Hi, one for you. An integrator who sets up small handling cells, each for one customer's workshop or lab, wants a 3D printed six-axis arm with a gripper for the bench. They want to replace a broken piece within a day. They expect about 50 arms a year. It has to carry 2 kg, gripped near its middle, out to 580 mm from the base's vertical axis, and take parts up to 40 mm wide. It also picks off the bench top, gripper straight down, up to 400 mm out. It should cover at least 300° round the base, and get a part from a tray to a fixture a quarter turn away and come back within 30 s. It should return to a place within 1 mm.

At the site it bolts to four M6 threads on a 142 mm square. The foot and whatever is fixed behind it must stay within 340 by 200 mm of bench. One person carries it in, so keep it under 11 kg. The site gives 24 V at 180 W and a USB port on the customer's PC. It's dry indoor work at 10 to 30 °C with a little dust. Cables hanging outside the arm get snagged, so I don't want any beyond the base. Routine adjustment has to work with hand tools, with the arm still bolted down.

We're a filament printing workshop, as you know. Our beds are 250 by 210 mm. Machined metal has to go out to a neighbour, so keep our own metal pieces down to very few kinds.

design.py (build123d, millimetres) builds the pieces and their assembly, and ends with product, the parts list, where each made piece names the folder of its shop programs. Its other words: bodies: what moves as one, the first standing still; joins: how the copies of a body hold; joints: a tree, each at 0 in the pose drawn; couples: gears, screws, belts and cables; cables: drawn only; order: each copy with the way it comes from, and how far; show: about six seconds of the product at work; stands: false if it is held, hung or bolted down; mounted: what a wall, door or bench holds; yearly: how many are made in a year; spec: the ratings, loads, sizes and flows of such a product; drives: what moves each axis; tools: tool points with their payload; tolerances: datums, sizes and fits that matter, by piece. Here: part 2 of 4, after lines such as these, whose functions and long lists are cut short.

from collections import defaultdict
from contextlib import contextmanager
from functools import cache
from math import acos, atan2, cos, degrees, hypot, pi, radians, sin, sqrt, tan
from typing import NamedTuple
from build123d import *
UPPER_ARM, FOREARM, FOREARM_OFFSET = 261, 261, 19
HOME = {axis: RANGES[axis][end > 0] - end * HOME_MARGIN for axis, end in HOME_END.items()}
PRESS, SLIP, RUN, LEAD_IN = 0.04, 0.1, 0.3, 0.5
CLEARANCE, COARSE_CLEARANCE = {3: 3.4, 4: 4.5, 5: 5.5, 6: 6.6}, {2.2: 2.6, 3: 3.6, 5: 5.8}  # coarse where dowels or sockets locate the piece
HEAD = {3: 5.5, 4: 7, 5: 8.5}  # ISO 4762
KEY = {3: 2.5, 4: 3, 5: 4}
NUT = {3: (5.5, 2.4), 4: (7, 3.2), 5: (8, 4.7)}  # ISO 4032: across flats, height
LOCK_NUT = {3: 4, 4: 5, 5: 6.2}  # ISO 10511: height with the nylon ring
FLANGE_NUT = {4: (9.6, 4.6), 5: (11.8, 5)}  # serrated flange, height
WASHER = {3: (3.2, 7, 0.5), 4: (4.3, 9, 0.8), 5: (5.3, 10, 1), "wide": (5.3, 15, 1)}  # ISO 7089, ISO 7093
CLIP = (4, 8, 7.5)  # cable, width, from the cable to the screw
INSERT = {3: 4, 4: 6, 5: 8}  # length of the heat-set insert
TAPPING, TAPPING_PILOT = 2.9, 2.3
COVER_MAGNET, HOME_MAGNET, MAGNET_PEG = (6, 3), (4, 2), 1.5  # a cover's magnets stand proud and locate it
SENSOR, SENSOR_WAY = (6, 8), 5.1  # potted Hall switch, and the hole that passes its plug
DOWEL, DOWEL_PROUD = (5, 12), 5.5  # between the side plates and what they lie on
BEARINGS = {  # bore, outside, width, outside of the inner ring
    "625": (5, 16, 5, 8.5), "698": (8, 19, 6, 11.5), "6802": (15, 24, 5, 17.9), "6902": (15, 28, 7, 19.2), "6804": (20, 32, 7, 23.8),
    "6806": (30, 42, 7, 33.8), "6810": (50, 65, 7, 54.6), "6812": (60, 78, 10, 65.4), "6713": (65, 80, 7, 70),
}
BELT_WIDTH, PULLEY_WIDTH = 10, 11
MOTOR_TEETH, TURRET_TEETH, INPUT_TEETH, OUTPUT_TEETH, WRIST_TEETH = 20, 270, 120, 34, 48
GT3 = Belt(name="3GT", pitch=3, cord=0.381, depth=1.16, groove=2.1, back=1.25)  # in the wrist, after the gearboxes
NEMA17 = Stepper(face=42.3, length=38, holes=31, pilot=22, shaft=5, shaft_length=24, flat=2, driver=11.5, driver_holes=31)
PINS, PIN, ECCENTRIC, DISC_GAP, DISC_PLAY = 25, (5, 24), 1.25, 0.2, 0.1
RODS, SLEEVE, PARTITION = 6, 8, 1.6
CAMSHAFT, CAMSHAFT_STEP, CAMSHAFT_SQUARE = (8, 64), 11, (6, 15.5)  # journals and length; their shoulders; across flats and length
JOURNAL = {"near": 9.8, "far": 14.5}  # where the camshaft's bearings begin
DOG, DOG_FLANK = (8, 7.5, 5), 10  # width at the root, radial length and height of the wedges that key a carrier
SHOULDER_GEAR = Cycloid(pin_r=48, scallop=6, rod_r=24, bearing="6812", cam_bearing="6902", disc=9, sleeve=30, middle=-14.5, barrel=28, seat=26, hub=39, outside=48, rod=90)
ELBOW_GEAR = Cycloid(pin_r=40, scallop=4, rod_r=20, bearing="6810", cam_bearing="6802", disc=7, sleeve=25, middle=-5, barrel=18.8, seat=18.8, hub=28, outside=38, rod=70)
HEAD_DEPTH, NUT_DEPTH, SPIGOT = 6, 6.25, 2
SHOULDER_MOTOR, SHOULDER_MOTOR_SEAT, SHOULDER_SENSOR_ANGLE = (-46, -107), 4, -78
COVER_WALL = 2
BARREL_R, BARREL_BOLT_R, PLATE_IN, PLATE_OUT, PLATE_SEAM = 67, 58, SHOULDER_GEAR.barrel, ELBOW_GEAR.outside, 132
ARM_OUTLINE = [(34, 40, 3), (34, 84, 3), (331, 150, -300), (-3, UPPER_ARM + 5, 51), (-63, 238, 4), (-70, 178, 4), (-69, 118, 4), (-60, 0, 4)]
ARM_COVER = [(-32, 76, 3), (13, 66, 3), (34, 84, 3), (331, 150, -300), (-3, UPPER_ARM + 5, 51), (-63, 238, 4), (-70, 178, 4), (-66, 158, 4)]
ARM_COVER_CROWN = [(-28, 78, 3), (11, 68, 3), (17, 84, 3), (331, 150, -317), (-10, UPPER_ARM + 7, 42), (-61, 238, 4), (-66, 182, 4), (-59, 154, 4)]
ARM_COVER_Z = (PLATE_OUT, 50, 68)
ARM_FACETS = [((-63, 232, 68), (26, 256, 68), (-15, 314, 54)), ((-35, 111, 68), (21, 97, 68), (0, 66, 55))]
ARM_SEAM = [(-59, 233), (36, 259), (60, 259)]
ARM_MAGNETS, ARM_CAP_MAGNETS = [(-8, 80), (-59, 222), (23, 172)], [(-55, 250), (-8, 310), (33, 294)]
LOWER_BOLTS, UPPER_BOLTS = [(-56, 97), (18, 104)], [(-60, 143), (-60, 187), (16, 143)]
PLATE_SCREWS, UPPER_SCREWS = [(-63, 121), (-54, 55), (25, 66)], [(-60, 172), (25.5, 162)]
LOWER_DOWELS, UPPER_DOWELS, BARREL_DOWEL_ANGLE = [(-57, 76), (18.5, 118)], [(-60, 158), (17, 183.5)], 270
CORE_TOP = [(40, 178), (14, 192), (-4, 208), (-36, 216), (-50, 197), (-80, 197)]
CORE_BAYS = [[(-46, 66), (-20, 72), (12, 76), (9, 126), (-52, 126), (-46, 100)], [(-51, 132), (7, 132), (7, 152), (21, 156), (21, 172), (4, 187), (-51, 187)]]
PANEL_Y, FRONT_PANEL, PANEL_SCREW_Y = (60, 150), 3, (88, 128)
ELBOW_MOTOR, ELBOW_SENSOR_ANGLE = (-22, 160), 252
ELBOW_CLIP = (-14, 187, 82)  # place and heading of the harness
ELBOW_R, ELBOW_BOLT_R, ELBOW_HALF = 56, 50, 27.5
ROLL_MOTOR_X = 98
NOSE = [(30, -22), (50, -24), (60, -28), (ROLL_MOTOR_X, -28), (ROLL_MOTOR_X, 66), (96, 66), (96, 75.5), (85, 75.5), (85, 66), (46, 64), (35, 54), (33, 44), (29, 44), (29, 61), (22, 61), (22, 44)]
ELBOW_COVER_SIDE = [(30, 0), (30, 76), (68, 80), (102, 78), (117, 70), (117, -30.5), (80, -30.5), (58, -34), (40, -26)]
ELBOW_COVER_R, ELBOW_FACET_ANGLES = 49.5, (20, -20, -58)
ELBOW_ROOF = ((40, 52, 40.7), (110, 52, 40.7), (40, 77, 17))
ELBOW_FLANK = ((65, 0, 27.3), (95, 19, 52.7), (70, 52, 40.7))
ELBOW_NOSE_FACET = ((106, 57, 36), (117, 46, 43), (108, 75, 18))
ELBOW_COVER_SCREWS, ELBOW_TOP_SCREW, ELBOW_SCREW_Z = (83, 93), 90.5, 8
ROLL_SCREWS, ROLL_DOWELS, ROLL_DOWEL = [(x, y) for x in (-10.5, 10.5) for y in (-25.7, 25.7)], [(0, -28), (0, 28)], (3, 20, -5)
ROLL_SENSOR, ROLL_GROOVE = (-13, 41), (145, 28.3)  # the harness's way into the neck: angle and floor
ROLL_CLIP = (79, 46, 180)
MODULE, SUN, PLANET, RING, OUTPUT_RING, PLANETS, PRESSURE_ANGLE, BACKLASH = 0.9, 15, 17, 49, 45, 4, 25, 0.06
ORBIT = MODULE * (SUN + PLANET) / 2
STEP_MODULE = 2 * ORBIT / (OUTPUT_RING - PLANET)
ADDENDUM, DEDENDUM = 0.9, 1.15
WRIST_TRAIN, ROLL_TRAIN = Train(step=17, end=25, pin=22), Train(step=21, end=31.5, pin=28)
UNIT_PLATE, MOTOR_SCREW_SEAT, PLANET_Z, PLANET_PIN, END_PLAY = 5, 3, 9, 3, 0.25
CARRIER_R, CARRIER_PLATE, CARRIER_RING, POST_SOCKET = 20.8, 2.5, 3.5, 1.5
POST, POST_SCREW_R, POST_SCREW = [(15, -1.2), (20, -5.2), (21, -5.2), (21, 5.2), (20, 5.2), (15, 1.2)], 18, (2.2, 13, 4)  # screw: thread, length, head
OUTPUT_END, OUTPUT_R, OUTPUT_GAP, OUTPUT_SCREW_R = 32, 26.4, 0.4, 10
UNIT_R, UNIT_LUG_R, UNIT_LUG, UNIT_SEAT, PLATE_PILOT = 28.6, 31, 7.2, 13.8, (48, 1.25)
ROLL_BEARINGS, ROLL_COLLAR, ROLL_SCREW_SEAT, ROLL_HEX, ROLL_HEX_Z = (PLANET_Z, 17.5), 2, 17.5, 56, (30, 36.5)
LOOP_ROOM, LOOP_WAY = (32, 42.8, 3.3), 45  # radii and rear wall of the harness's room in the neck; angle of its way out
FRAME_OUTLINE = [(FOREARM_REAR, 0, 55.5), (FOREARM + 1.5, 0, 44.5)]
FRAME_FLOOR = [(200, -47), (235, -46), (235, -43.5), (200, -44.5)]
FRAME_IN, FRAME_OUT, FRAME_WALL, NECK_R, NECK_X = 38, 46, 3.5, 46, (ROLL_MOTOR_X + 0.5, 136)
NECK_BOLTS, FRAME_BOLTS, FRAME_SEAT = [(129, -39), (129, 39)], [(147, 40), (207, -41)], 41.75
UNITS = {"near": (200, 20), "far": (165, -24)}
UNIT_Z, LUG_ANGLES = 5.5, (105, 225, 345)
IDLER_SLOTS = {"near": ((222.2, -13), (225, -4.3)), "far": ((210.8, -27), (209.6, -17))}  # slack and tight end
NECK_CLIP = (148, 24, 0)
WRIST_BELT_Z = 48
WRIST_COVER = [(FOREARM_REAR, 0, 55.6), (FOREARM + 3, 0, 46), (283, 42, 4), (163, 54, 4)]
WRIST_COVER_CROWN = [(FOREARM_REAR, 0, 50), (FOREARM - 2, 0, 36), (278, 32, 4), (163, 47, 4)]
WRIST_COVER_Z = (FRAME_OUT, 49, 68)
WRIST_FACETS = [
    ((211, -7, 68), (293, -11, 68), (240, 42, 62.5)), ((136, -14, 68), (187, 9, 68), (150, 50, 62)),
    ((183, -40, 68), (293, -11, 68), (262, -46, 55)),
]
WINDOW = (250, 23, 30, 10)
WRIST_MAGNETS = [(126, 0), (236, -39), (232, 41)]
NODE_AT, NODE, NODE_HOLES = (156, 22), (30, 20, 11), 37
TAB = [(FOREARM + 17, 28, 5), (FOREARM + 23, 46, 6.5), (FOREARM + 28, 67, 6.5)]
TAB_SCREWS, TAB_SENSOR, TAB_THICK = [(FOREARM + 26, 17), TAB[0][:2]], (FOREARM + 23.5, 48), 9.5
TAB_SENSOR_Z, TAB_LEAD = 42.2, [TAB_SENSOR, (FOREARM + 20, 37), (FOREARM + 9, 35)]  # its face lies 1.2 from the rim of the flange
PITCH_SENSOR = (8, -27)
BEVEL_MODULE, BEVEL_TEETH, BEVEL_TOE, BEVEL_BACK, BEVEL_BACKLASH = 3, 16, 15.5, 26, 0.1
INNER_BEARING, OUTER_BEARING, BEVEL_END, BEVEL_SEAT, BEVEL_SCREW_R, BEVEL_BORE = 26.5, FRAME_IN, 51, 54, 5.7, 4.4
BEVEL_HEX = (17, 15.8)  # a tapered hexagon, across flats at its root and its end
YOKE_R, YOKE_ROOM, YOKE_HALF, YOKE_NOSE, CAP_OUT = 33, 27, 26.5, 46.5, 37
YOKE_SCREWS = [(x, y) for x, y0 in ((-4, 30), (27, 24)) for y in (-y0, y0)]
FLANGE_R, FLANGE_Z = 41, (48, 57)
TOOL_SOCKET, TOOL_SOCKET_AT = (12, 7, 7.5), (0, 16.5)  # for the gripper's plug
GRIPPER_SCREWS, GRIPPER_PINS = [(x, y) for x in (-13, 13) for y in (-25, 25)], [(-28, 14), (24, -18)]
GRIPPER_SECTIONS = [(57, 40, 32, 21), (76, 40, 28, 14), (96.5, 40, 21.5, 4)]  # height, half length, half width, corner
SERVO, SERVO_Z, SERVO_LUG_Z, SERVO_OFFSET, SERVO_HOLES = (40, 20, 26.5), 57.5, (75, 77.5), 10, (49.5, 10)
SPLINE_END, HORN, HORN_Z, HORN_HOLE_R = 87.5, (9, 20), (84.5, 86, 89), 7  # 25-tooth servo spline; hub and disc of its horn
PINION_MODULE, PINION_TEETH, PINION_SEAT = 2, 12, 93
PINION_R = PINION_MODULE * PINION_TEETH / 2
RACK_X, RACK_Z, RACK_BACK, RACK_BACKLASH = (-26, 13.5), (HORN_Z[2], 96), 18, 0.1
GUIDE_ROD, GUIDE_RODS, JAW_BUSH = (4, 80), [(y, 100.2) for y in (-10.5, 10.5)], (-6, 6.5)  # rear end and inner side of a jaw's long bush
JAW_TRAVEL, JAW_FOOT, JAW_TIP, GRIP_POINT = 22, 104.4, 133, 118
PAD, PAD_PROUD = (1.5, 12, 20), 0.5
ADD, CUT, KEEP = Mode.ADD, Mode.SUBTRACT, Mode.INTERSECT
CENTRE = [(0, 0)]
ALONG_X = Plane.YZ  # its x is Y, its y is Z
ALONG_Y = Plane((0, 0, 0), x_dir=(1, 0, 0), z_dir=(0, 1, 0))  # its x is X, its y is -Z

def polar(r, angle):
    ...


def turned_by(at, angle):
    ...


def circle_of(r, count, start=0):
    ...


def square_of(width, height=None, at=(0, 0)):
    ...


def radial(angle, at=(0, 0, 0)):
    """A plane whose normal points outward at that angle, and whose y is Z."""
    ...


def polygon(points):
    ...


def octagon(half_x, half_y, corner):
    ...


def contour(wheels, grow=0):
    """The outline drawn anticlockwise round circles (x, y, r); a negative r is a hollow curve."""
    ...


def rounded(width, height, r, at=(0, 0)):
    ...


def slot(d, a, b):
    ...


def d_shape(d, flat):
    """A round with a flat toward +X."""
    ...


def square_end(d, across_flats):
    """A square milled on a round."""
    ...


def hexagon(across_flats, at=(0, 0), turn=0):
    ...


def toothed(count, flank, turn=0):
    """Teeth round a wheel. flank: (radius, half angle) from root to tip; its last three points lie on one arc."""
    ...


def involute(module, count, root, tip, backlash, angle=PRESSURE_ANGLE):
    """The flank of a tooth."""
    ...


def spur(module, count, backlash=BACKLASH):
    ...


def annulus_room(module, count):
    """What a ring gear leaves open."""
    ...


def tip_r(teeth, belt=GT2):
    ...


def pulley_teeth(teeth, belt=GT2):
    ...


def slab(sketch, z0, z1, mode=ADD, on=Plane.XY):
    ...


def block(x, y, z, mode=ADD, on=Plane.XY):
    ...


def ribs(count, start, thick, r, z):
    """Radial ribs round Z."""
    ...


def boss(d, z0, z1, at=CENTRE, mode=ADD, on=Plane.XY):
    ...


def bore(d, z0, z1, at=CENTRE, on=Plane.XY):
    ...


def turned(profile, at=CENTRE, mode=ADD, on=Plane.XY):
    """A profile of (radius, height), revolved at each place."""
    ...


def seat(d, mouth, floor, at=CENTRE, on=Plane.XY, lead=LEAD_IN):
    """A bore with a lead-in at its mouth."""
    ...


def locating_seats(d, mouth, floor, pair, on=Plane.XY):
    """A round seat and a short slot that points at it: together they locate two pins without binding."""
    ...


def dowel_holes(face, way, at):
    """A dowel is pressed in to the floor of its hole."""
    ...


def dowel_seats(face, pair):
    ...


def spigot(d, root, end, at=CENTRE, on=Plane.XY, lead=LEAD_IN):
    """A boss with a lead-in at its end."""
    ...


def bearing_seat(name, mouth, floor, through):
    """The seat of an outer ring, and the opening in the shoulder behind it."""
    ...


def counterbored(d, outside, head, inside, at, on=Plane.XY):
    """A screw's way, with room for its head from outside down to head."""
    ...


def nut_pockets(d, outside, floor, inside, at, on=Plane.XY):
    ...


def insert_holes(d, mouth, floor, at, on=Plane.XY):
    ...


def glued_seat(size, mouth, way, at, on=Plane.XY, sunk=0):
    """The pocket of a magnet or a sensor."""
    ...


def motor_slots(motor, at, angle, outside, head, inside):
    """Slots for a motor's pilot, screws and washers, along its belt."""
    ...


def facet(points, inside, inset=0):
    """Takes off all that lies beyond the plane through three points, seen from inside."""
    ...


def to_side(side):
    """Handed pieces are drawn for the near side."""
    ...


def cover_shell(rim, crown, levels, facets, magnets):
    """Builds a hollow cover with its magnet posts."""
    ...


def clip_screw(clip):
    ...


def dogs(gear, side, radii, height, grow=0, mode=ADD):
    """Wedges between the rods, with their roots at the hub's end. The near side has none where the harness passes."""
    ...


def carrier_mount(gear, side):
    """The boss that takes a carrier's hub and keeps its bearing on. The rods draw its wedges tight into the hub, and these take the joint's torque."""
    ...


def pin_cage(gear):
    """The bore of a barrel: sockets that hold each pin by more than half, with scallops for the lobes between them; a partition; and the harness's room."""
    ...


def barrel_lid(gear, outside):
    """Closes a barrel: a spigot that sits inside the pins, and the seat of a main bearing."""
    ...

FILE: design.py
@cache
def make_spacer(inside, outside, length):
    with BuildPart() as spacer:
        boss(outside, 0, length)
        seat(inside, length, 0, lead=0.3)
    return spacer.part


@cache
def make_carrier(gear, side):
    """Z runs outward from the joint's middle. The far one passes the camshaft, the near one the harness."""
    inner, _, _, shoulder = BEARINGS[gear.bearing]
    middle = gear.middle if side == "near" else -gear.middle
    face, rods = middle + DISC_GAP + gear.disc + RUN, circle_of(gear.rod_r, RODS)
    floor = middle + JOURNAL[side] + BEARINGS["698"][2]
    with BuildPart() as carrier:
        boss(shoulder, face, gear.seat)
        spigot(inner - SLIP / 2, gear.seat, gear.hub)
        bearing_seat("698", face, floor, gear.hub if side == "far" else floor + 0.5)
        seat(SLEEVE + SLIP / 2, face, middle + gear.sleeve / 2, rods)
        bore(CLEARANCE[5] - RUN, face, gear.hub, rods)
        dogs(gear, side, (inner / 2 - DOG[1] - RUN, inner / 2), DOG[2] + RUN, mode=CUT)
        if side == "near":
            room, window = floor + 0.5 + PARTITION, (6 - gear.rod_r / 2, gear.rod_r / 2 - 6)
            bore(2 * gear.rod_r - 12, room, gear.hub)
            block(window, (-12, -shoulder), (PIN[1] - gear.barrel + PARTITION, gear.seat - 0.5), CUT)
            block(window, (0, 4 - inner / 2), (room, gear.hub), CUT)
    return carrier.part


@cache
def make_input_pulley():
    top, r = 1 + PULLEY_WIDTH + 1, tip_r(INPUT_TEETH)
    with BuildPart() as pulley:
        boss(2 * r + 4, 0, 1)
        slab(pulley_teeth(INPUT_TEETH), 1, top)
        bore(2 * r - 8, 3.5, top)
        boss(24, 3.5, top)
        ribs(6, 30, 2, (11, r - 3), (3.5, top - 3))
        slab(square_end(CAMSHAFT[0] + 2 * SLIP, CAMSHAFT_SQUARE[0] + SLIP), 0, top, CUT)
        # the set screw, its nut and the key's way through the rim
        bore(CLEARANCE[3], 0, r, on=radial(0, (0, 0, SET_SCREW_Z)))
        block((SET_NUT_X - 0.2, SET_NUT_X + NUT[3][1]), (-2.9, 2.9), (SET_SCREW_Z - 3.3, top), CUT)
    return pulley.part


SET_SCREW_Z, SET_NUT_X = 8, 6


# ================================================================ upper arm
BARREL_BOLTS = circle_of(BARREL_BOLT_R, 6)
BARREL_DOWEL = [polar(BARREL_BOLT_R, BARREL_DOWEL_ANGLE)]
SHOULDER_MAGNET_ANGLE = SHOULDER_SENSOR_ANGLE - HOME["shoulder"]
ELBOW_AXIS = (0, UPPER_ARM)


@cache
def make_shoulder_barrel():
    with BuildPart() as barrel:
        boss(2 * BARREL_R, -PLATE_IN, PLATE_IN)
        # pin cage, bolts, the harness's way and the home magnet
        pin_cage(SHOULDER_GEAR)
        bore(CLEARANCE[5], -PLATE_IN, PLATE_IN, BARREL_BOLTS)
        block((-16, 16), (30, BARREL_R), (8, PLATE_IN), CUT)
        for side in (-1, 1):
            dowel_holes(side * PLATE_IN, -side, BARREL_DOWEL)
        glued_seat(HOME_MAGNET, BARREL_R, -1, CENTRE, radial(SHOULDER_MAGNET_ANGLE))
    return barrel.part


def front_panel_form(grow):
    """The strip of the upper arm's front that the panel takes."""
    with BuildPart() as form:
        slab(contour(ARM_OUTLINE, 1), -PLATE_IN, PLATE_IN)
        slab(contour(ARM_OUTLINE, -FRONT_PANEL + 0.5), -PLATE_IN, PLATE_IN, CUT)
        block((10, 60), (PANEL_Y[0] - grow, PANEL_Y[1] + grow), (-PLATE_IN, PLATE_IN), KEEP)
    return form.part


@cache
def make_arm_core():
    with BuildPart() as core:
        slab(contour(ARM_OUTLINE, -0.5), -PLATE_IN, PLATE_IN)
        slab(polygon([(-80, 30), (40, 30), *CORE_TOP]), -PLATE_IN, PLATE_IN, KEEP)
        bore(2 * (BARREL_R + RUN), -PLATE_IN, PLATE_IN)
        bore(2 * ELBOW_R + 3, -PLATE_IN, PLATE_IN, [ELBOW_AXIS])
        add(front_panel_form(RUN), mode=CUT)
        # bays, fastening, the harness's ways and the home sensor
        for bay in CORE_BAYS:
            slab(polygon(bay), -PLATE_IN, PLATE_IN, CUT)
        block((-20, 10), (60, 80), (8, PLATE_IN), CUT)
        block((-38, -6), (120, 140), (2, PLATE_IN), CUT)
        bore(CLEARANCE[5], -PLATE_IN, PLATE_IN, LOWER_BOLTS + UPPER_BOLTS)
        for side in (-1, 1):
            insert_holes(3, side * PLATE_IN, side * (PLATE_IN - 7), PLATE_SCREWS + UPPER_SCREWS)
            dowel_holes(side * PLATE_IN, -side, LOWER_DOWELS + UPPER_DOWELS)
        bore(TAPPING_PILOT, 18, 40, [(y, 0) for y in PANEL_SCREW_Y], ALONG_X)
        sensor = radial(ELBOW_SENSOR_ANGLE, (*ELBOW_AXIS, 0))
        glued_seat(SENSOR, ELBOW_R + 1, 1, CENTRE, sensor, sunk=0.5)
        bore(SENSOR_WAY, ELBOW_R, ELBOW_R + 25, on=sensor)
    return core.part


@cache
def make_arm_front_panel():
    with BuildPart() as panel:
        add(front_panel_form(0))
        block((0, 60), PANEL_Y, (RUN - PLATE_IN, PLATE_IN - RUN), KEEP)
        for y in PANEL_SCREW_Y:
            counterbored(3, 45, panel_face(y) - 1.5, 20, [(y, 0)], ALONG_X)
    return panel.part


def panel_face(y):
    x, middle, r = ARM_OUTLINE[2]
    return x - sqrt((-r - 1) ** 2 - (y - middle) ** 2)


def plate_fastening(side, bolts, small_screws, dowels, magnets):
    counterbored(3, PLATE_OUT, PLATE_OUT - 3.2, PLATE_IN, small_screws)
    bore(COARSE_CLEARANCE[3], PLATE_IN, PLATE_OUT, small_screws)
    dowel_seats(PLATE_IN, dowels)
    head = PLATE_OUT - (HEAD_DEPTH if side == "near" else NUT_DEPTH)
    (counterbored if side == "near" else nut_pockets)(5, PLATE_OUT, head, PLATE_IN, bolts)
    glued_seat(COVER_MAGNET, PLATE_OUT, -1, magnets, sunk=MAGNET_PEG)


@cache
def make_lower_plate(side):
    with BuildPart() as plate:
        slab(contour(ARM_OUTLINE), PLATE_IN, PLATE_OUT)
        block((-80, 60), (0, PLATE_SEAM - SLIP), (PLATE_IN, PLATE_OUT), KEEP)
        boss(2 * BARREL_R, PLATE_IN, PLATE_OUT)
        plate_fastening(side, BARREL_BOLTS + LOWER_BOLTS, PLATE_SCREWS, LOWER_DOWELS, ARM_MAGNETS[:1])
        # bearing seat, the slot that clocks the barrel, and the window under the cover
        slab(slot(DOWEL[0] + SLIP / 2, *[polar(BARREL_BOLT_R + dr, BARREL_DOWEL_ANGLE) for dr in (-0.6, 0.6)]), PLATE_IN, PLATE_IN + DOWEL_PROUD + 0.5, CUT)
        barrel_lid(SHOULDER_GEAR, PLATE_OUT)
        slab(rounded(42, 36, 8, (-14, 107)), PLATE_IN, PLATE_OUT, CUT)
        to_side(side)
    return plate.part


@cache
def make_upper_plate(side):
    with BuildPart() as mount:
        boss(70, PLATE_IN, PLATE_OUT)
        carrier_mount(ELBOW_GEAR, side)
    with BuildPart() as plate:
        slab(contour(ARM_OUTLINE), PLATE_IN, PLATE_OUT)
        block((-80, 60), (PLATE_SEAM + SLIP, 320), (PLATE_IN, PLATE_OUT), KEEP)
        # what the cover hides
        bore(68, PLATE_IN, PLATE_OUT, [ELBOW_AXIS])
        add(Pos(*ELBOW_AXIS) * mount.part)
        plate_fastening(side, UPPER_BOLTS, UPPER_SCREWS, UPPER_DOWELS, ARM_MAGNETS[1:] + ARM_CAP_MAGNETS)
        slab(rounded(62, 26, 8, (-15, 207)), PLATE_IN, PLATE_OUT, CUT)
        if side == "far":
            motor_slots(NEMA17, ELBOW_MOTOR, degrees(atan2(UPPER_ARM - ELBOW_MOTOR[1], -ELBOW_MOTOR[0])), PLATE_OUT, PLATE_IN + 4, PLATE_IN)
        else:
            bore(40, PLATE_IN, PLATE_OUT, [ELBOW_MOTOR])
            bore(TAPPING_PILOT, PLATE_IN, PLATE_OUT, [clip_screw(ELBOW_CLIP)])
        to_side(side)
    return plate.part


def arm_shell(side, magnets, rear, way):
    """Cover and cap meet along the upper crease. way: 1 keeps what lies above it, -1 what lies below."""
    seam = [(x, y + way * 1.5 * SLIP) for x, y in [(rear, ARM_SEAM[0][1]), *ARM_SEAM]]
    with BuildPart() as shell:
        cover_shell(ARM_COVER, ARM_COVER_CROWN, ARM_COVER_Z, ARM_FACETS, magnets)
        slab(polygon(seam + [(x, y + way * 200) for x, y in (seam[-1], seam[0])]), 0, ARM_COVER_Z[2], KEEP)
        to_side(side)
    return shell.part


@cache
def make_arm_cover(side):
    return arm_shell(side, ARM_MAGNETS, rear=-80, way=-1)


@cache
def make_arm_cap(side):
    return arm_shell(side, ARM_CAP_MAGNETS, rear=-67, way=1)


# ================================================================ elbow
ELBOW_BOLTS = circle_of(ELBOW_BOLT_R, 6, 30)
ROLL_FACE = Plane((ROLL_MOTOR_X, FOREARM_OFFSET, 0), x_dir=(0, 0, -1), z_dir=(1, 0, 0))
ROLL_BAY = (ROLL_MOTOR_X - NEMA17.length - NEMA17.driver - 1, FOREARM_OFFSET - NEMA17.face / 2 - RUN, FOREARM_OFFSET + NEMA17.face / 2 + RUN)
ELBOW_MAGNET_ANGLE = ELBOW_SENSOR_ANGLE - HOME["elbow"]
ELBOW_COVER_SPOTS = [(x, z) for x in ELBOW_COVER_SCREWS for z in (-ELBOW_SCREW_Z, ELBOW_SCREW_Z)]
ELBOW_TOP_SPOTS = [(ELBOW_TOP_SCREW, z) for z in (-ELBOW_SCREW_Z, ELBOW_SCREW_Z)]


@cache
def make_elbow_body():
    half = ELBOW_GEAR.barrel
    rear, low, high = ROLL_BAY
    with BuildPart() as body:
        # nose for the roll motor, pin cage and the harness's ways
        slab(polygon(NOSE), -half, half)
        for side in (-1, 1):
            facet(((0, -28, side * 13), (9, -28, side * 13), (0, -23, side * 21)), (50, 0, 0))
            facet(((0, 76, side * 14), (9, 76, side * 14), (0, 70, side * 20)), (50, 0, 0))
        boss(2 * ELBOW_R, -half, half)
        block((rear, ROLL_MOTOR_X), (low, high), (-half, half), CUT)
        slab(polygon([(56, -21), (77, -21), (77, -9), (60, -9)]), -half, half, CUT)
        pin_cage(ELBOW_GEAR)
        bore(CLEARANCE[4], -half, half, ELBOW_BOLTS)
        slab(slot(12, (8, 33), (42, 47)), 7, half, CUT)
        block((rear - 6, rear + 22), (high, 70), (-13.3, half), CUT)
        bore(TAPPING_PILOT, half - 9, half, [clip_screw(ROLL_CLIP)])
        seat(ROLL_DOWEL[0] + SLIP, 0, ROLL_DOWEL[2], ROLL_DOWELS, ROLL_FACE, lead=0.3)
        insert_holes(3, 0, -10, ROLL_SCREWS, ROLL_FACE)
        glued_seat(SENSOR, 0, -1, [ROLL_SENSOR], ROLL_FACE)
        bore(SENSOR_WAY, -30, 0, [ROLL_SENSOR], ROLL_FACE)
        bore(TAPPING_PILOT, -28, -19, ELBOW_COVER_SPOTS, ALONG_Y)
        bore(TAPPING_PILOT, 76, 67, ELBOW_TOP_SPOTS, ALONG_Y)
        glued_seat(HOME_MAGNET, ELBOW_R, -1, CENTRE, radial(ELBOW_MAGNET_ANGLE))
    return body.part


@cache
def make_elbow_lid():
    """One lid serves both sides: its hexagon pockets take a nut or a screw's head."""
    half = ELBOW_GEAR.barrel
    with BuildPart() as lid:
        boss(2 * ELBOW_R, half, ELBOW_HALF)
        # bearing seat, bolts and room for the roll motor's driver
        barrel_lid(ELBOW_GEAR, ELBOW_HALF)
        nut_pockets(4, ELBOW_HALF, ELBOW_HALF - 4.5, half, ELBOW_BOLTS)
        block((ROLL_BAY[0], ELBOW_R), (-ELBOW_R, ELBOW_R), (half, NEMA17.face / 2 + RUN), CUT)
    return lid.part


def elbow_cover_form(wall=0):
    """Half of the cover as a solid: a narrow saddle behind, flaring to a faceted sleeve round the forearm's neck."""
    inside = (85, FOREARM_OFFSET, 5)
    with BuildSketch() as side:
        Polygon(*ELBOW_COVER_SIDE, align=None)
        if wall:
            offset(amount=-wall, kind=Kind.INTERSECTION)
    with BuildPart() as form:
        slab(side.sketch, -wall, 60)
        for angle in ELBOW_FACET_ANGLES:
            z, y = polar(ELBOW_COVER_R, angle)
            dz, dy = polar(10, angle + 90)
            facet(((0, FOREARM_OFFSET + y, z), (9, FOREARM_OFFSET + y, z), (0, FOREARM_OFFSET + y + dy, z + dz)), inside, wall)
        facet(ELBOW_ROOF, inside, wall)
        facet(ELBOW_NOSE_FACET, inside, wall)
        with BuildPart(mode=CUT):
            block((0, 120), (-50, 90), (ELBOW_FLANK[0][2] - wall, 70))
            facet(ELBOW_FLANK, (0, 0, 60), -wall)
    return form.part


@cache
def make_elbow_cover(side):
    with BuildPart() as cover:
        add(elbow_cover_form())
        add(elbow_cover_form(COVER_WALL), mode=CUT)
        # screw pads
        boss(8, -30, -28, [at for at in ELBOW_COVER_SPOTS if at[1] < 0], on=ALONG_Y)
        boss(8, 75.5, 77.5, ELBOW_TOP_SPOTS[:1], on=ALONG_Y)
        bore(2 * ELBOW_R + 2 * RUN, 0, 60)
        bore(2 * NECK_R + 2, -0.5, 23, on=ROLL_FACE)
        bore(CLEARANCE[3], -40, -27, ELBOW_COVER_SPOTS, ALONG_Y)
        counterbored(3, 82, 77, 75, ELBOW_TOP_SPOTS, ALONG_Y)
        to_side(side)
    return cover.part


# ================================================================ compound planetary gearboxes
PLANET_SPOTS = circle_of(ORBIT, PLANETS)
POST_SCREWS = circle_of(POST_SCREW_R, PLANETS, 180 / PLANETS)
UNIT_LUGS = [polar(UNIT_LUG_R, angle) for angle in LUG_ANGLES]
OUTPUT_SCREWS = circle_of(OUTPUT_SCREW_R, 3)
CARRIER_BACK = PLANET_Z - END_PLAY
CARRIER_REAR = CARRIER_BACK - CARRIER_RING
CARRIER_DOWEL_Z = ROLL_HEX_Z[1] - DOWEL[1]


def output_floor(train):
    return train.end + END_PLAY + CARRIER_PLATE + 0.35


def tooth_lead_in(r, z0, z1):
    """Chamfers the tips at both ends of a wheel."""
    turned([(0, z0), (r - LEAD_IN, z0), (r + 2, z0 + LEAD_IN + 2), (r + 2, z1 - LEAD_IN - 2), (r - LEAD_IN, z1), (0, z1)], mode=KEEP)


def ring_teeth(module, count, mouth, floor):
    """The teeth inside a ring, with a lead-in where the planets enter."""
    slab(annulus_room(module, count), mouth, floor, CUT)
    seat(module * (count - 2 * ADDENDUM) - SLIP, mouth, mouth + (2 if floor > mouth else -2), lead=0.7)


@cache
def make_sun_gear(train):
    rear, front = UNIT_PLATE - 1, train.step - RUN
    with BuildPart() as sun:
        slab(spur(MODULE, SUN), rear, front)
        tooth_lead_in(MODULE * (SUN / 2 + ADDENDUM), rear, front)
        slab(d_shape(NEMA17.shaft - PRESS, NEMA17.flat - PRESS / 2), 0, front, CUT)
        seat(NEMA17.shaft - PRESS, rear, rear + 0.4, lead=0.3)
    return sun.part


@cache
def make_planet_gear(train):
    with BuildPart() as second_step:
        slab(spur(STEP_MODULE, PLANET), train.step, train.end)
        tooth_lead_in(STEP_MODULE * (PLANET / 2 + ADDENDUM), PLANET_Z, train.end)
    with BuildPart() as planet:
        slab(spur(MODULE, PLANET), PLANET_Z, train.step)
        tooth_lead_in(MODULE * (PLANET / 2 + ADDENDUM), PLANET_Z, train.end)
        add(second_step.part)
        seat(PLANET_PIN + 0.15, train.end, PLANET_Z, lead=0.3)
    return planet.part


def posts(z0, z1, mode=ADD):
    for k in range(PLANETS):
        slab(Rot(0, 0, (k + 0.5) * 360 / PLANETS) * polygon(POST), z0, z1, mode)


@cache
def make_planet_carrier(train):
    """Its posts are let into the ring and screwed to it. Its hub runs on the end of the motor's shaft; the long one of the roll has a dowel in front as well."""
    front = train.end + END_PLAY
    top, foot = front + CARRIER_PLATE, CARRIER_BACK - POST_SOCKET
    with BuildPart() as carrier:
        posts(foot, front)
        boss(2 * CARRIER_R, foot, front, mode=KEEP)
        boss(2 * CARRIER_R, front, top)
        boss(8.6, train.step, front)
        seat(NEMA17.shaft + 0.2, train.step, CARRIER_DOWEL_Z if train is ROLL_TRAIN else top, lead=0.3)
        if train is ROLL_TRAIN:
            seat(DOWEL[0] + SLIP / 2, top, CARRIER_DOWEL_Z, lead=0.3)
        seat(PLANET_PIN - PRESS, front, top, PLANET_SPOTS, lead=0.3)
        seat(0.8 * POST_SCREW[0], foot, CARRIER_REAR + POST_SCREW[1] + 1, POST_SCREWS, lead=0.2)
    return carrier.part


@cache
def make_carrier_ring():
    """The pins' holes go right through: they are reamed in line with the ring screwed to its carrier, and the two stay a pair."""
    d, _, head = POST_SCREW
    way = COARSE_CLEARANCE[d]
    with BuildPart() as ring:
        boss(2 * CARRIER_R, CARRIER_REAR, CARRIER_BACK)
        bore(MODULE * (SUN + 2 * ADDENDUM) + 1, 0, CARRIER_BACK)
        posts(CARRIER_BACK - POST_SOCKET, CARRIER_BACK, CUT)
        seat(PLANET_PIN + SLIP / 2, CARRIER_BACK, 0, PLANET_SPOTS, lead=0.3)
        seat(way, CARRIER_REAR, CARRIER_BACK, POST_SCREWS, lead=(head + 0.2 - way) / 2)
    return ring.part


def motor_face(top):
    seat(NEMA17.pilot + SLIP, 0, top)
    counterbored(3, top, MOTOR_SCREW_SEAT, 0, square_of(NEMA17.holes))


@cache
def make_roll_motor_plate():
    """Its rim is the still wall of the harness's room, and the shoulder of the rear bearing."""
    wall, (angle, floor), shoulder = LOOP_ROOM[0], ROLL_GROOVE, BEARINGS["6713"][3] / 2 - 0.7
    with BuildPart() as plate:
        turned([(0, 0), (wall, 0), (wall, PLANET_Z - 3), (shoulder, PLANET_Z - 0.75), (shoulder, PLANET_Z), (0, PLANET_Z)])
        bore(MODULE * (RING + 2 * DEDENDUM) + 0.6, PLANET_Z, UNIT_PLATE)
        motor_face(PLANET_Z)
        bore(CLEARANCE[3], 0, PLANET_Z, ROLL_SCREWS)
        locating_seats(ROLL_DOWEL[0] + SLIP / 2, 0, PLANET_Z, ROLL_DOWELS)
        block((-3, 16), (0, 6.5), (floor, 40), CUT, radial(angle))
    return plate.part


@cache
def make_roll_fixed_ring():
    """Its collar draws the two inner rings together against the rib between the outer ones, which takes out their play."""
    inner, _, width, shoulder = BEARINGS["6713"]
    collar, teeth_end = ROLL_BEARINGS[1] + width, ROLL_TRAIN.step - 0.2
    with BuildPart() as ring:
        boss(shoulder - 1.4, collar, collar + ROLL_COLLAR)
        spigot(inner - SLIP / 2, collar, PLANET_Z)
        seat(2 * (OUTPUT_R + OUTPUT_GAP), collar + ROLL_COLLAR, teeth_end)
        counterbored(3, collar + ROLL_COLLAR, ROLL_SCREW_SEAT, PLANET_Z, ROLL_SCREWS)
        locating_seats(ROLL_DOWEL[0] + SLIP / 2, PLANET_Z, sum(ROLL_DOWEL[1:]) + 0.5, ROLL_DOWELS)
        ring_teeth(MODULE, RING, teeth_end, PLANET_Z)
    return ring.part


@cache
def make_roll_output_ring():
    """The carrier's dowel runs in its floor."""
    rear, floor = ROLL_TRAIN.step + RUN, output_floor(ROLL_TRAIN)
    with BuildPart() as ring:
        slab(hexagon(ROLL_HEX), *ROLL_HEX_Z)
        boss(2 * OUTPUT_R, rear, ROLL_HEX_Z[0])
        ring_teeth(STEP_MODULE, OUTPUT_RING, rear, floor)
        seat(DOWEL[0] + 0.2, floor, ROLL_HEX_Z[1], lead=0.3)
    return ring.part


def unit_outline(z0, z1, at=(0, 0), turn=0):
    boss(2 * UNIT_R, z0, z1, [at])
    boss(UNIT_LUG, z0, z1, lugs_at(at, turn))


def lugs_at(at, turn):
    return [(at[0] + x, at[1] + y) for x, y in (polar(UNIT_LUG_R, angle + turn) for angle in LUG_ANGLES)]


@cache
def make_wrist_motor_plate():
    """Its pilot centres the motor in the fixed ring."""
    d, top = PLATE_PILOT[0], UNIT_PLATE + PLATE_PILOT[1]
    with BuildPart() as plate:
        unit_outline(0, UNIT_PLATE)
        spigot(d - SLIP, UNIT_PLATE, top, lead=0.3)
        bore(2 * CARRIER_R + 1.2, UNIT_PLATE, top)
        motor_face(top)
        bore(CLEARANCE[3], 0, UNIT_PLATE, UNIT_LUGS)
    return plate.part


@cache
def make_wrist_fixed_ring():
    """Its spigot centres it in the frame, on the bore that the output ring turns in."""
    r, pilot_end, teeth_end = PLATE_PILOT[0] / 2, UNIT_PLATE + PLATE_PILOT[1] + 0.2, WRIST_TRAIN.step - 0.2
    with BuildPart() as ring:
        unit_outline(UNIT_PLATE, UNIT_SEAT)
        spigot(2 * (OUTPUT_R + OUTPUT_GAP) - SLIP, UNIT_SEAT, teeth_end)
        bore(CLEARANCE[3], UNIT_PLATE, UNIT_SEAT, UNIT_LUGS)
        ring_teeth(MODULE, RING, teeth_end, UNIT_PLATE)
        turned([(0, UNIT_PLATE), (r + 0.3, UNIT_PLATE), (r, UNIT_PLATE + 0.3), (r, pilot_end), (r - 3, pilot_end + 3), (0, pilot_end + 3)], mode=CUT)
    return ring.part


@cache
def make_wrist_output_ring():
    rear, floor = WRIST_TRAIN.step + RUN, output_floor(WRIST_TRAIN)
    with BuildPart() as ring:
        boss(2 * OUTPUT_R, rear, OUTPUT_END)
        seat(10 + SLIP, OUTPUT_END, floor)
        turned([(0, floor), (3.4, floor), (3.4, floor + 0.1), (1.7, floor + 1.8), (1.7, OUTPUT_END), (0, OUTPUT_END)], OUTPUT_SCREWS, CUT)
        ring_teeth(STEP_MODULE, OUTPUT_RING, rear, floor)
    return ring.part


@cache
def make_output_pulley():
    """It has no outer flange: the belt slides on over its end, and the wrist pulley guides it."""
    inner, _, width, shoulder = BEARINGS["6806"]
    collar, teeth = FRAME_IN + width - UNIT_Z, WRIST_BELT_Z - 0.5 - UNIT_Z
    r, top = tip_r(OUTPUT_TEETH, GT3), teeth + PULLEY_WIDTH + 1
    with BuildPart() as pulley:
        slab(pulley_teeth(OUTPUT_TEETH, GT3), teeth, top)
        turned([(0, collar), (shoulder / 2 - 0.5, collar), (shoulder / 2 - 0.5, collar + 0.5), (r - GT3.depth, teeth), (0, teeth)])
        spigot(inner + PRESS, collar, OUTPUT_END)
        spigot(10, OUTPUT_END, OUTPUT_END - 3)
        insert_holes(3, OUTPUT_END, OUTPUT_END + 7.5, OUTPUT_SCREWS)
        bore(18, collar + 3, top)
    return pulley.part


# ================================================================ forearm
NECK = Plane((ROLL_MOTOR_X, 0, 0), x_dir=(0, 0, -1), z_dir=(1, 0, 0))
ROLL_MAGNET = turned_by(ROLL_SENSOR, -HOME["forearm roll"])
PITCH_MAGNET = turned_by(PITCH_SENSOR, -HOME["wrist pitch"])
OTHER = {"near": "far", "far": "near"}
LUG_TURN = {"near": 180, "far": 0}  # the lugs of each gearbox point away from the other

@cache
def make_forearm_frame(side):
    _, outside, width, _ = BEARINGS["6713"]
    unit, thin = UNITS[side], FRAME_OUT - FRAME_WALL
    (first, second), (hex_rear, hex_front), (wall, room, lip) = ROLL_BEARINGS, ROLL_HEX_Z, LOOP_ROOM
    groove, rib, collar = (outside - PRESS) / 2, (first + width - PRESS / 2, second + PRESS / 2), second + width + ROLL_COLLAR + 0.5
    rear, front = (x - ROLL_MOTOR_X for x in NECK_X)
    with BuildPart() as neck:
        boss(2 * NECK_R, rear, front, on=NECK)
        block(NECK_X, (-NECK_R, NECK_R), (0, FRAME_OUT - 1.25), KEEP)
    with BuildPart() as wrist_seat:
        boss(66, FRAME_IN, FRAME_OUT)
        bearing_seat("6804", FRAME_IN, OUTER_BEARING + BEARINGS["6804"][2], FRAME_OUT)
    with BuildPart() as unit_seat:
        unit_outline(UNIT_Z + UNIT_SEAT, FRAME_OUT, turn=LUG_TURN[side])
        seat(2 * (OUTPUT_R + OUTPUT_GAP), UNIT_Z + UNIT_SEAT, FRAME_IN)
        bearing_seat("6806", FRAME_IN, FRAME_IN + BEARINGS["6806"][2], FRAME_OUT)
        insert_holes(3, UNIT_Z + UNIT_SEAT, UNIT_Z + UNIT_SEAT + 8, lugs_at((0, 0), LUG_TURN[side]))
    with BuildPart() as frame:
        # side wall with its rim, roof and floor; the underside is open at the motors and at the wrist
        slab(contour(FRAME_OUTLINE), 0, FRAME_OUT)
        slab(contour(FRAME_OUTLINE, -3), 0, thin, CUT)
        slab(polygon([(110, -60), (320, -60), (320, 60), (209, 60), (209, 20), (110, 20)]), 0, FRAME_IN, CUT)
        slab(polygon(FRAME_FLOOR), 0, FRAME_OUT)
        add(neck.part)
        # the room where the harness winds, and the seats in which the halves squeeze the roll bearings and the output ring
        turned([(0, rear), (wall + 0.5, rear), (wall + 0.5, lip), (room, lip), (room, first), (groove, first), (groove, rib[0]), (groove - 2.5, rib[0]), (groove - 2.5, rib[1]),
                (groove, rib[1]), (groove, second + width + 0.2), (groove - 2.5, second + width + 0.2), (groove - 2.5, collar), (OUTPUT_R + OUTPUT_GAP, collar),
                (OUTPUT_R + OUTPUT_GAP, hex_rear), (0, hex_rear)], mode=CUT, on=NECK)
        slab(hexagon(ROLL_HEX - PRESS), hex_rear - SLIP, hex_front + SLIP, CUT, NECK)
        bore(48, hex_rear, front, on=NECK)
        # bearings of the wrist, gearbox housing, their ribs, bolts and fittings
        block((FOREARM, FOREARM + 44), (-2, 2), (FRAME_IN, thin))
        block((FOREARM - 2, FOREARM + 2), (-43, 43), (FRAME_IN, thin))
        block((unit[0] - 2, unit[0] + 2), (unit[1] + 27, 51) if side == "near" else (unit[1] - 27, -53), (FRAME_IN, thin))
        bore(60, FRAME_IN, FRAME_OUT, [(FOREARM, 0)])
        add(Pos(FOREARM, 0) * wrist_seat.part)
        bore(50, thin, FRAME_OUT, [unit])
        add(Pos(*unit) * unit_seat.part)
        slab(Pos(*UNITS[OTHER[side]]) * octagon(22, 22, 4), thin, FRAME_OUT, CUT)
        boss(13, 0, FRAME_OUT, FRAME_BOLTS)
        boss(10, FRAME_IN + 1, FRAME_OUT, WRIST_MAGNETS[1:])
        fastening = counterbored if side == "near" else nut_pockets
        fastening(5, FRAME_OUT, FRAME_SEAT, 0, FRAME_BOLTS)
        fastening(4, FRAME_OUT, 12.5, 0, NECK_BOLTS)
        glued_seat(COVER_MAGNET, FRAME_OUT, -1, WRIST_MAGNETS, sunk=MAGNET_PEG)
        slab(slot(CLEARANCE[5], *IDLER_SLOTS[side]), FRAME_IN, FRAME_OUT, CUT)
        slab(slot(FLANGE_NUT[5][0] + 0.6, *IDLER_SLOTS[side]), FRAME_IN, thin, CUT)
        if side == "near":
            for x, y in FRAME_BOLTS:
                spigot(9, 0, -2, [(x, y)], lead=0.3)
            bore(CLEARANCE[5], -2, 0, FRAME_BOLTS)
            boss(7, FRAME_IN, FRAME_OUT, NODE_SCREWS + TAB_SCREWS)
            bore(TAPPING_PILOT, FRAME_IN, FRAME_OUT, NODE_SCREWS + TAB_SCREWS)
            slab(rounded(12, 20, 4, (NODE_AT[0] + 5, NODE_AT[1] - 4)), thin, FRAME_OUT, CUT)
            slab(slot(7, (194, -24), (208, -24)), thin, FRAME_OUT, CUT)
            bore(SENSOR[0] + SLIP, FRAME_IN, FRAME_OUT, [(FOREARM + PITCH_SENSOR[0], PITCH_SENSOR[1])])
            glued_seat(HOME_MAGNET, rear, 1, [ROLL_MAGNET], NECK)
        else:
            locating_seats(9 + SLIP, 0, 2.5, FRAME_BOLTS)
            # the harness passes outside the bearings, and its plug through the front wall
            way = NECK.location * radial(180 - LOOP_WAY).location
            block((-3.5, 6), (first - 1, collar), (groove - 3, room + 0.4), CUT, Plane(way))
            block((-5.5, 6), (collar, front), (groove - 3, room + 0.4), CUT, Plane(way))
            block((NECK_CLIP[0] - 4, NECK_CLIP[0] + 4), (NECK_CLIP[1] - 11, NECK_CLIP[1] + 3), (FRAME_IN, thin))
            bore(TAPPING_PILOT, FRAME_IN, FRAME_OUT, [clip_screw(NECK_CLIP)])
        to_side(side)
    return frame.part


NODE_SCREWS = [(NODE_AT[0] + x, NODE_AT[1]) for x in (-NODE_HOLES / 2, NODE_HOLES / 2)]


def tab_outline(grow=0):
    (x0, y0, r0), middle, top = TAB
    with BuildSketch() as outline:
        add(contour([(*TAB_SCREWS[0], r0), (x0, y0, r0)], grow))
        add(contour([(x0, y0, r0), middle], grow))
        add(contour([middle, top], grow))
    return outline.sketch


@cache
def make_sensor_tab():
    top = FRAME_OUT + TAB_THICK
    with BuildPart() as tab:
        slab(tab_outline(), FRAME_OUT, top)
        x, y, r = TAB[-1]
        spigot(2 * r, top, top + 1.5, [(x, y)], lead=1)
        # screws; home sensor of the tool roll, which the flange's magnet passes with the wrist raised by 64 degrees; an open groove for its lead
        counterbored(3, top, FRAME_OUT + 3, FRAME_OUT, TAB_SCREWS)
        seat(SENSOR[0] + SLIP, FRAME_OUT, TAB_SENSOR_Z + SENSOR[1], [TAB_SENSOR], lead=0.3)
        for a, b in zip(TAB_LEAD, TAB_LEAD[1:]):
            slab(slot(3, a, b), FRAME_OUT, top - 1.2, CUT)
    return tab.part


@cache
def make_wrist_cover(side):
    with BuildPart() as cover:
        cover_shell(WRIST_COVER, WRIST_COVER_CROWN, WRIST_COVER_Z, WRIST_FACETS, WRIST_MAGNETS)
        if side == "near":
            slab(rounded(*WINDOW[2:], 1, WINDOW[:2]), 60, WRIST_COVER_Z[2], CUT)
            slab(tab_outline(RUN), FRAME_OUT, FRAME_OUT + TAB_THICK + RUN, CUT)
        to_side(side)
    return cover.part


# ================================================================ wrist
BEVEL_SCREWS = circle_of(BEVEL_SCREW_R, 3, 30)
BEVEL_SHOULDER = OUTER_BEARING + BEARINGS["6804"][2]


def bevel_section(height):
    """The teeth of a mitre gear, as its cone cuts the plane at that height from the apex."""
    pitch = BEVEL_MODULE * BEVEL_TEETH / 2
    back = pitch * sqrt(2)
    flank = involute(BEVEL_MODULE, BEVEL_TEETH * sqrt(2), back - DEDENDUM * BEVEL_MODULE, back + ADDENDUM * BEVEL_MODULE, BEVEL_BACKLASH)
    slope = lambda r: (pitch + (r - back) / sqrt(2)) / (pitch - (r - back) / sqrt(2))
    return Plane.XY.offset(height) * toothed(BEVEL_TEETH, [(height * slope(r), a * sqrt(2)) for r, a in flank])


def hex_taper(z0, z1, tight=0, mode=ADD):
    """A length of the tapered hexagon on a bevel gear."""
    root, (large, small) = BEVEL_SHOULDER - RUN, BEVEL_HEX
    flats = lambda z: large + (small - large) * (z - root) / (BEVEL_END - root) - tight
    loft([Plane.XY.offset(z) * hexagon(flats(z), turn=30) for z in (z0, z1)], ruled=True, mode=mode)


@cache
def make_bevel_gear():
    inner, _, _, shoulder = BEARINGS["6804"]
    with BuildPart() as gear:
        loft([bevel_section(BEVEL_TOE - 1), bevel_section(BEVEL_BACK + 1)], ruled=True)
        turned([(0, BEVEL_TOE), (18.5, BEVEL_TOE), (26, 22), (22, BEVEL_BACK), (0, BEVEL_BACK)], mode=KEEP)
        boss(shoulder, BEVEL_BACK, INNER_BEARING)
        spigot(inner - SLIP / 2, INNER_BEARING, BEVEL_SHOULDER - RUN)
        hex_taper(BEVEL_SHOULDER - RUN, BEVEL_END)
        seat(BEVEL_BORE, BEVEL_TOE, BEVEL_END)
        bore(CLEARANCE[3] - 0.2, BEVEL_TOE, BEVEL_END, BEVEL_SCREWS)
        insert_holes(3, BEVEL_TOE, BEVEL_TOE + INSERT[3] + 1, BEVEL_SCREWS)
    return gear.part


def make_bearing_spacer():
    inner, _, width, shoulder = BEARINGS["6804"]
    return make_spacer(inner + SLIP, shoulder, OUTER_BEARING - INNER_BEARING - width)


def bevel_hub(outside):
    """The socket of what sits on a bevel gear. Three screws through the whole gear draw it tight on the taper, until it meets the bearing."""
    boss(BEARINGS["6804"][3] + 0.2, BEVEL_SHOULDER, BEVEL_END)
    hex_taper(BEVEL_SHOULDER, BEVEL_END + 0.4, 2 * PRESS, CUT)
    counterbored(3, outside, BEVEL_SEAT, BEVEL_END, BEVEL_SCREWS)
    bore(2 * BEVEL_SCREW_R, BEVEL_SEAT, outside)


@cache
def make_wrist_pulley():
    teeth, r = WRIST_BELT_Z - 0.5, tip_r(WRIST_TEETH, GT3)
    top, flange = teeth + PULLEY_WIDTH, r + 1
    with BuildPart() as pulley:
        slab(pulley_teeth(WRIST_TEETH, GT3), teeth, top)
        boss(2 * flange + 1, top, top + 1)
        turned([(0, teeth - 1.2), (flange, teeth - 1.2), (flange, teeth - 0.8), (r, teeth), (0, teeth)])
        bevel_hub(top + 1)
    return pulley.part


def yoke_outline():
    return contour([(0, 0, YOKE_R), (27, -24, 4.5), (27, 24, 4.5)])


TOOL_AXIS = Plane((0, 0, 0), x_dir=(0, 0, -1), z_dir=(1, 0, 0))
FLANGE_MAGNET = radial(180 - HOME["tool roll"], (0, 0, sum(FLANGE_Z) / 2))


@cache
def make_yoke():
    width = BEARINGS["6804"][2]
    with BuildPart() as nose:
        turned([(0, INNER_BEARING), (YOKE_HALF, INNER_BEARING), (YOKE_HALF, 33), (20, YOKE_NOSE), (0, YOKE_NOSE)])
        # two bearings with a shoulder between them
        bearing_seat("6804", INNER_BEARING, INNER_BEARING + width, OUTER_BEARING)
        seat(BEARINGS["6804"][1] - PRESS, YOKE_NOSE, OUTER_BEARING)
    with BuildPart() as yoke:
        slab(yoke_outline(), -YOKE_HALF, YOKE_HALF)
        bore(40, 0, YOKE_NOSE, on=TOOL_AXIS)
        add(TOOL_AXIS.location * nose.part)
        # room for the gears, open at the back, and a slot for the servo's lead
        slab(rounded(2 * INNER_BEARING + 40, 2 * YOKE_ROOM, 12, (-20, 0)), -YOKE_HALF, YOKE_HALF, CUT)
        bore(2 * YOKE_HALF - 1, 0, INNER_BEARING, on=TOOL_AXIS)
        block((-YOKE_R, -9), (-YOKE_R, YOKE_R), (-YOKE_HALF, YOKE_HALF), CUT)
        block((-9, 8), (-YOKE_R, YOKE_R), (-3, 3), CUT)
        for side in (-1, 1):
            bore(TAPPING_PILOT, side * YOKE_HALF, side * (YOKE_HALF - 9), YOKE_SCREWS)
    return yoke.part


@cache
def make_yoke_cap():
    with BuildPart() as cap:
        slab(yoke_outline(), YOKE_HALF, CAP_OUT)
        # bearing, screws, locating keys and home magnet
        for side in (-1, 1):
            block((-8, 6), (side * (YOKE_ROOM - 2 * SLIP), side * (YOKE_ROOM - 2.2)), (YOKE_HALF - 1.5, YOKE_HALF))
        bearing_seat("6804", YOKE_HALF, INNER_BEARING + BEARINGS["6804"][2], CAP_OUT)
        counterbored(3, CAP_OUT, YOKE_HALF + 5, YOKE_HALF, YOKE_SCREWS)
        for x, y in YOKE_SCREWS[:2]:
            slab(slot(HEAD[3] + 0.8, (x, y), (x, 1.2 * y)), YOKE_HALF + 5, CAP_OUT, CUT)
        glued_seat(HOME_MAGNET, CAP_OUT, -1, [PITCH_MAGNET])
    return cap.part


@cache
def make_tool_flange():
    rear, face = FLANGE_Z
    with BuildPart() as flange:
        turned([(0, rear), (FLANGE_R - 1, rear), (FLANGE_R, rear + 1), (FLANGE_R, face - 1), (FLANGE_R - 1, face), (0, face)])
        # hub, the tool's screws, pins and socket, the lead's way and the home magnet
        bevel_hub(face)
        bore(BEVEL_BORE, rear, face)
        block((-1.5, 1.5), (0, TOOL_SOCKET_AT[1]), (BEVEL_END, face), CUT)
        slab(polygon(square_of(TOOL_SOCKET[0] + RUN, TOOL_SOCKET[1] + RUN, TOOL_SOCKET_AT)), face - TOOL_SOCKET[2], face, CUT)
        insert_holes(3, face, rear + 1, GRIPPER_SCREWS)
        seat(3 + SLIP, face, face - 6, GRIPPER_PINS, lead=0.3)
        glued_seat(HOME_MAGNET, FLANGE_R, -1, CENTRE, FLANGE_MAGNET)
    return flange.part


# ================================================================ gripper
SERVO_SCREWS = square_of(*SERVO_HOLES, (SERVO_OFFSET, 0))
HORN_STUDS = circle_of(HORN_HOLE_R, 4)
GRIPPER_FRONT = GRIPPER_SECTIONS[-1][0]
GRIPPER_SEAT = FLANGE_Z[1] + 6


@cache
def make_gripper_body():
    rear, travel, floor = FLANGE_Z[1], RACK_X[1] + JAW_TRAVEL + 0.2, RACK_Z[0] - RUN
    _, end, side, corner = GRIPPER_SECTIONS[-1]
    with BuildPart() as body:
        loft([Plane.XY.offset(z) * octagon(*sizes) for z, *sizes in GRIPPER_SECTIONS], ruled=True)
        # an ear at each end holds the guide rods, and stops the jaw
        ear = polygon([(corner - side, GRIPPER_FRONT), (side - corner, GRIPPER_FRONT), (side - corner - 3, JAW_FOOT), (corner + 3 - side, JAW_FOOT)])
        for way in (-1, 1):
            slab(ear, way * travel, way * end, on=ALONG_X)
            seat(GUIDE_ROD[0] + SLIP, way * end, 0, GUIDE_RODS, ALONG_X)
        bore(CLEARANCE[3], rear, GRIPPER_SEAT, GRIPPER_SCREWS)
        for x, y in GRIPPER_SCREWS:
            slab(slot(HEAD[3] + 0.8, (x, y), (x, 1.5 * y)), GRIPPER_SEAT, GRIPPER_FRONT, CUT)
        # pockets of servo, horn and lead
        slab(polygon(square_of(SERVO_HOLES[0] + 5.8, SERVO[1] + 2 * RUN, (SERVO_OFFSET, 0))), rear, SERVO_LUG_Z[1], CUT)
        slab(polygon(square_of(SERVO[0] + RUN, SERVO[1] + 2 * RUN, (SERVO_OFFSET, 0))), rear, HORN_Z[0], CUT)
        bore(HORN[1] + 1.5, rear, floor)
        bore(2 * (PINION_R + PINION_MODULE) + 1, floor - 0.5, floor)
        block((-6.5, 11), (0, 20), (rear, 79), CUT)
        bore(TAPPING_PILOT, SERVO_LUG_Z[1], SERVO_LUG_Z[1] + 8.5, SERVO_SCREWS)
        locating_seats(3 + SLIP, rear, rear + 5, GRIPPER_PINS)
        # the trough of the racks
        block((-travel, travel), (-RACK_BACK - 0.2, RACK_BACK + 0.2), (floor, GRIPPER_FRONT), CUT)
    return body.part


@cache
def make_gripper_pinion():
    """Four studs in the servo's horn drive it."""
    low, high = RACK_Z
    with BuildPart() as pinion:
        slab(spur(PINION_MODULE, PINION_TEETH, RACK_BACKLASH), low, high)
        seat(3 + SLIP, low, high - 1, HORN_STUDS, lead=0.3)
        counterbored(3, high, PINION_SEAT, low, CENTRE)
    return pinion.part


@cache
def make_jaw():
    """Drawn shut: its pad grips at X = 0. It slides on both rods: by a long bush over its own rack, and by an eye beyond the other jaw's bush."""
    back, (low, high), pitch = RACK_X[1], RACK_Z, pi * PINION_MODULE
    roof, (bush_end, bush_side) = high + RUN, JAW_BUSH
    tip, root = PINION_R - 0.8 * PINION_MODULE, PINION_R + DEDENDUM * PINION_MODULE
    gap = lambda y: pitch / 4 + RACK_BACKLASH + (PINION_R - y) * tan(radians(PRESSURE_ANGLE))
    with BuildPart() as jaw:
        # rack, bush and eye
        block(RACK_X, (tip, RACK_BACK), (low, high))
        block((bush_end, back), (tip, RACK_BACK), (high, roof))
        for k in range(-4, 2):
            slab(polygon([(k * pitch + side * gap(y), y) for side, y in ((-1, tip), (1, tip), (1, root), (-1, root))]), low, roof, CUT)
        block((bush_end, back), (bush_side, RACK_BACK), (roof, JAW_FOOT - RUN))
        block((0.5 - bush_end, back), (2 - RACK_BACK, RACK_BACK - 2), (roof, JAW_FOOT))
        block((PAD_PROUD, back), (0.5 - bush_side, RACK_BACK - 2), (roof, JAW_FOOT))
        bore(GUIDE_ROD[0] + 0.2, bush_end, back, GUIDE_RODS, ALONG_X)
        # finger, with the seat of its pad
        sections = ((JAW_FOOT, back, RACK_BACK - 2), (JAW_TIP - 4, 10, 8.5), (JAW_TIP, 5, 5.5))
        loft([Plane.XY.offset(z) * polygon([(PAD_PROUD, -half), (x, -half), (x, half), (PAD_PROUD, half)]) for z, x, half in sections], ruled=True)
        slab(polygon(square_of(PAD[1] + RUN, PAD[2] + RUN, (0, GRIP_POINT))), 0, PAD[0], CUT, ALONG_X)
    return jaw.part


# ================================================================ bought parts
@cache
def make_cap_screw(d, length):
    with BuildPart() as screw:
        r = HEAD[d] / 2
        turned([(0, -length), (0.38 * d, -length), (d / 2, 0.12 * d - length), (d / 2, 0), (r, 0), (r, 0.9 * d), (0.9 * r, d), (0, d)])
        slab(hexagon(KEY[d]), 0.45 * d, d, CUT)
    return screw.part


@cache
def make_button_screw(d, length):
    with BuildPart() as screw:
        r, high = 0.95 * d, 0.55 * d
        turned([(0, -length), (0.38 * d, -length), (d / 2, 0.12 * d - length), (d / 2, 0), (r, 0), (r, 0.15 * high), (0.9 * r, 0.4 * high), (0.45 * r, high), (0, high)])
        slab(hexagon(0.6 * d), 0.3 * high, high, CUT)
    return screw.part


@cache
def make_countersunk_screw(d, length):
    with BuildPart() as screw:
        turned([(0, -length), (0.4 * d, -length), (d / 2, 0.1 * d - length), (d / 2, -0.62 * d), (1.12 * d, 0), (0, 0)])
        slab(hexagon(2), -1.3, 0, CUT)
    return screw.part


@cache
def make_set_screw(d, length):
    with BuildPart() as screw:
        spigot(d, 0, -length, lead=0.35)
        slab(hexagon(d / 2), -2, 0, CUT)
    return screw.part


@cache
def make_tapping_screw(length):
    with BuildPart() as screw:
        turned([(0, -length), (0.3, -length), (TAPPING / 2, 2.3 - length), (TAPPING / 2, 0), (2.75, 0), (2.75, 1.4), (1.8, 2.4), (0, 2.4)])
        block((-1.4, 1.4), (-0.35, 0.35), (1.1, 2.4), CUT)
        block((-0.35, 0.35), (-1.4, 1.4), (1.1, 2.4), CUT)
    return screw.part


@cache
def make_post_screw():
    d, length, head = POST_SCREW
    with BuildPart() as screw:
        turned([(0, -length), (0.2, -length), (d / 2, 1.8 - length), (d / 2, (d - head) / 2), (head / 2, 0), (0, 0)])
        block((-1, 1), (-0.25, 0.25), (-0.7, 0), CUT)
        block((-0.25, 0.25), (-1, 1), (-0.7, 0), CUT)
    return screw.part


@cache
def make_nut(d):
    with BuildPart() as nut:
        slab(hexagon(NUT[d][0]), 0, NUT[d][1])
        r, high = NUT[d][0] / 2, NUT[d][1]
        turned([(d / 2, 0), (r + 0.02, 0), (1.2 * r, 0.12 * r), (1.2 * r, high - 0.12 * r), (r + 0.02, high), (d / 2, high)], mode=KEEP)
    return nut.part


@cache
def make_lock_nut(d):
    flats, high = NUT[d]
    with BuildPart() as nut:
        add(make_nut(d))
        turned([(d / 2, high), (0.47 * flats, high), (0.4 * flats, LOCK_NUT[d]), (d / 2, LOCK_NUT[d])])
    return nut.part


@cache
def make_flange_nut(d):
    flange, high = FLANGE_NUT[d]
    with BuildPart() as nut:
        slab(hexagon(NUT[d][0]), 0, high)
        boss(flange, 0, 0.8)
        bore(d, 0, high)
    return nut.part


@cache
def make_washer(size):
    inside, outside, thick = WASHER[size]
    with BuildPart() as washer:
        boss(outside, 0, thick)
        bore(inside, 0, thick)
    return washer.part


@cache
def make_cable_clip():
    """The cable runs along X, and the screw stands on its right."""
    d, width, reach = CLIP
    with BuildPart() as clip:
        boss(width, 0, 2, [(0, -reach)])
        block((-width / 2, width / 2), (-reach, 0), (0, 2))
        boss(d + 2, -width / 2, width / 2, [(0, d / 2 + 1)], on=ALONG_X)
        bore(d, -width, width, [(0, d / 2 + 1)], ALONG_X)
        bore(CLEARANCE[3], 0, 2, [(0, -reach)])
    return clip.part


@cache
def make_jaw_pad():
    with BuildPart() as pad:
        slab(rounded(*PAD[1:], 1, (0, GRIP_POINT)), 0, PAD[0], on=ALONG_X)
    return pad.part


@cache
def make_insert(d):
    with BuildPart() as insert:
        boss(d + 1, -INSERT[d], 0)
        bore(d, -INSERT[d], 0)
    return insert.part


@cache
def make_dowel(d, length):
    with BuildPart() as pin:
        turned([(0, 0), (0.4 * d, 0), (d / 2, 0.1 * d), (d / 2, length - 0.1 * d), (0.4 * d, length), (0, length)])
    return pin.part


@cache
def make_cylinder(d, length):
    """A magnet, or a potted sensor."""
    with BuildPart() as body:
        turned([(0, 0), (d / 2 - 0.15, 0), (d / 2, 0.2), (d / 2, length - 0.2), (d / 2 - 0.15, length), (0, length)])
    return body.part
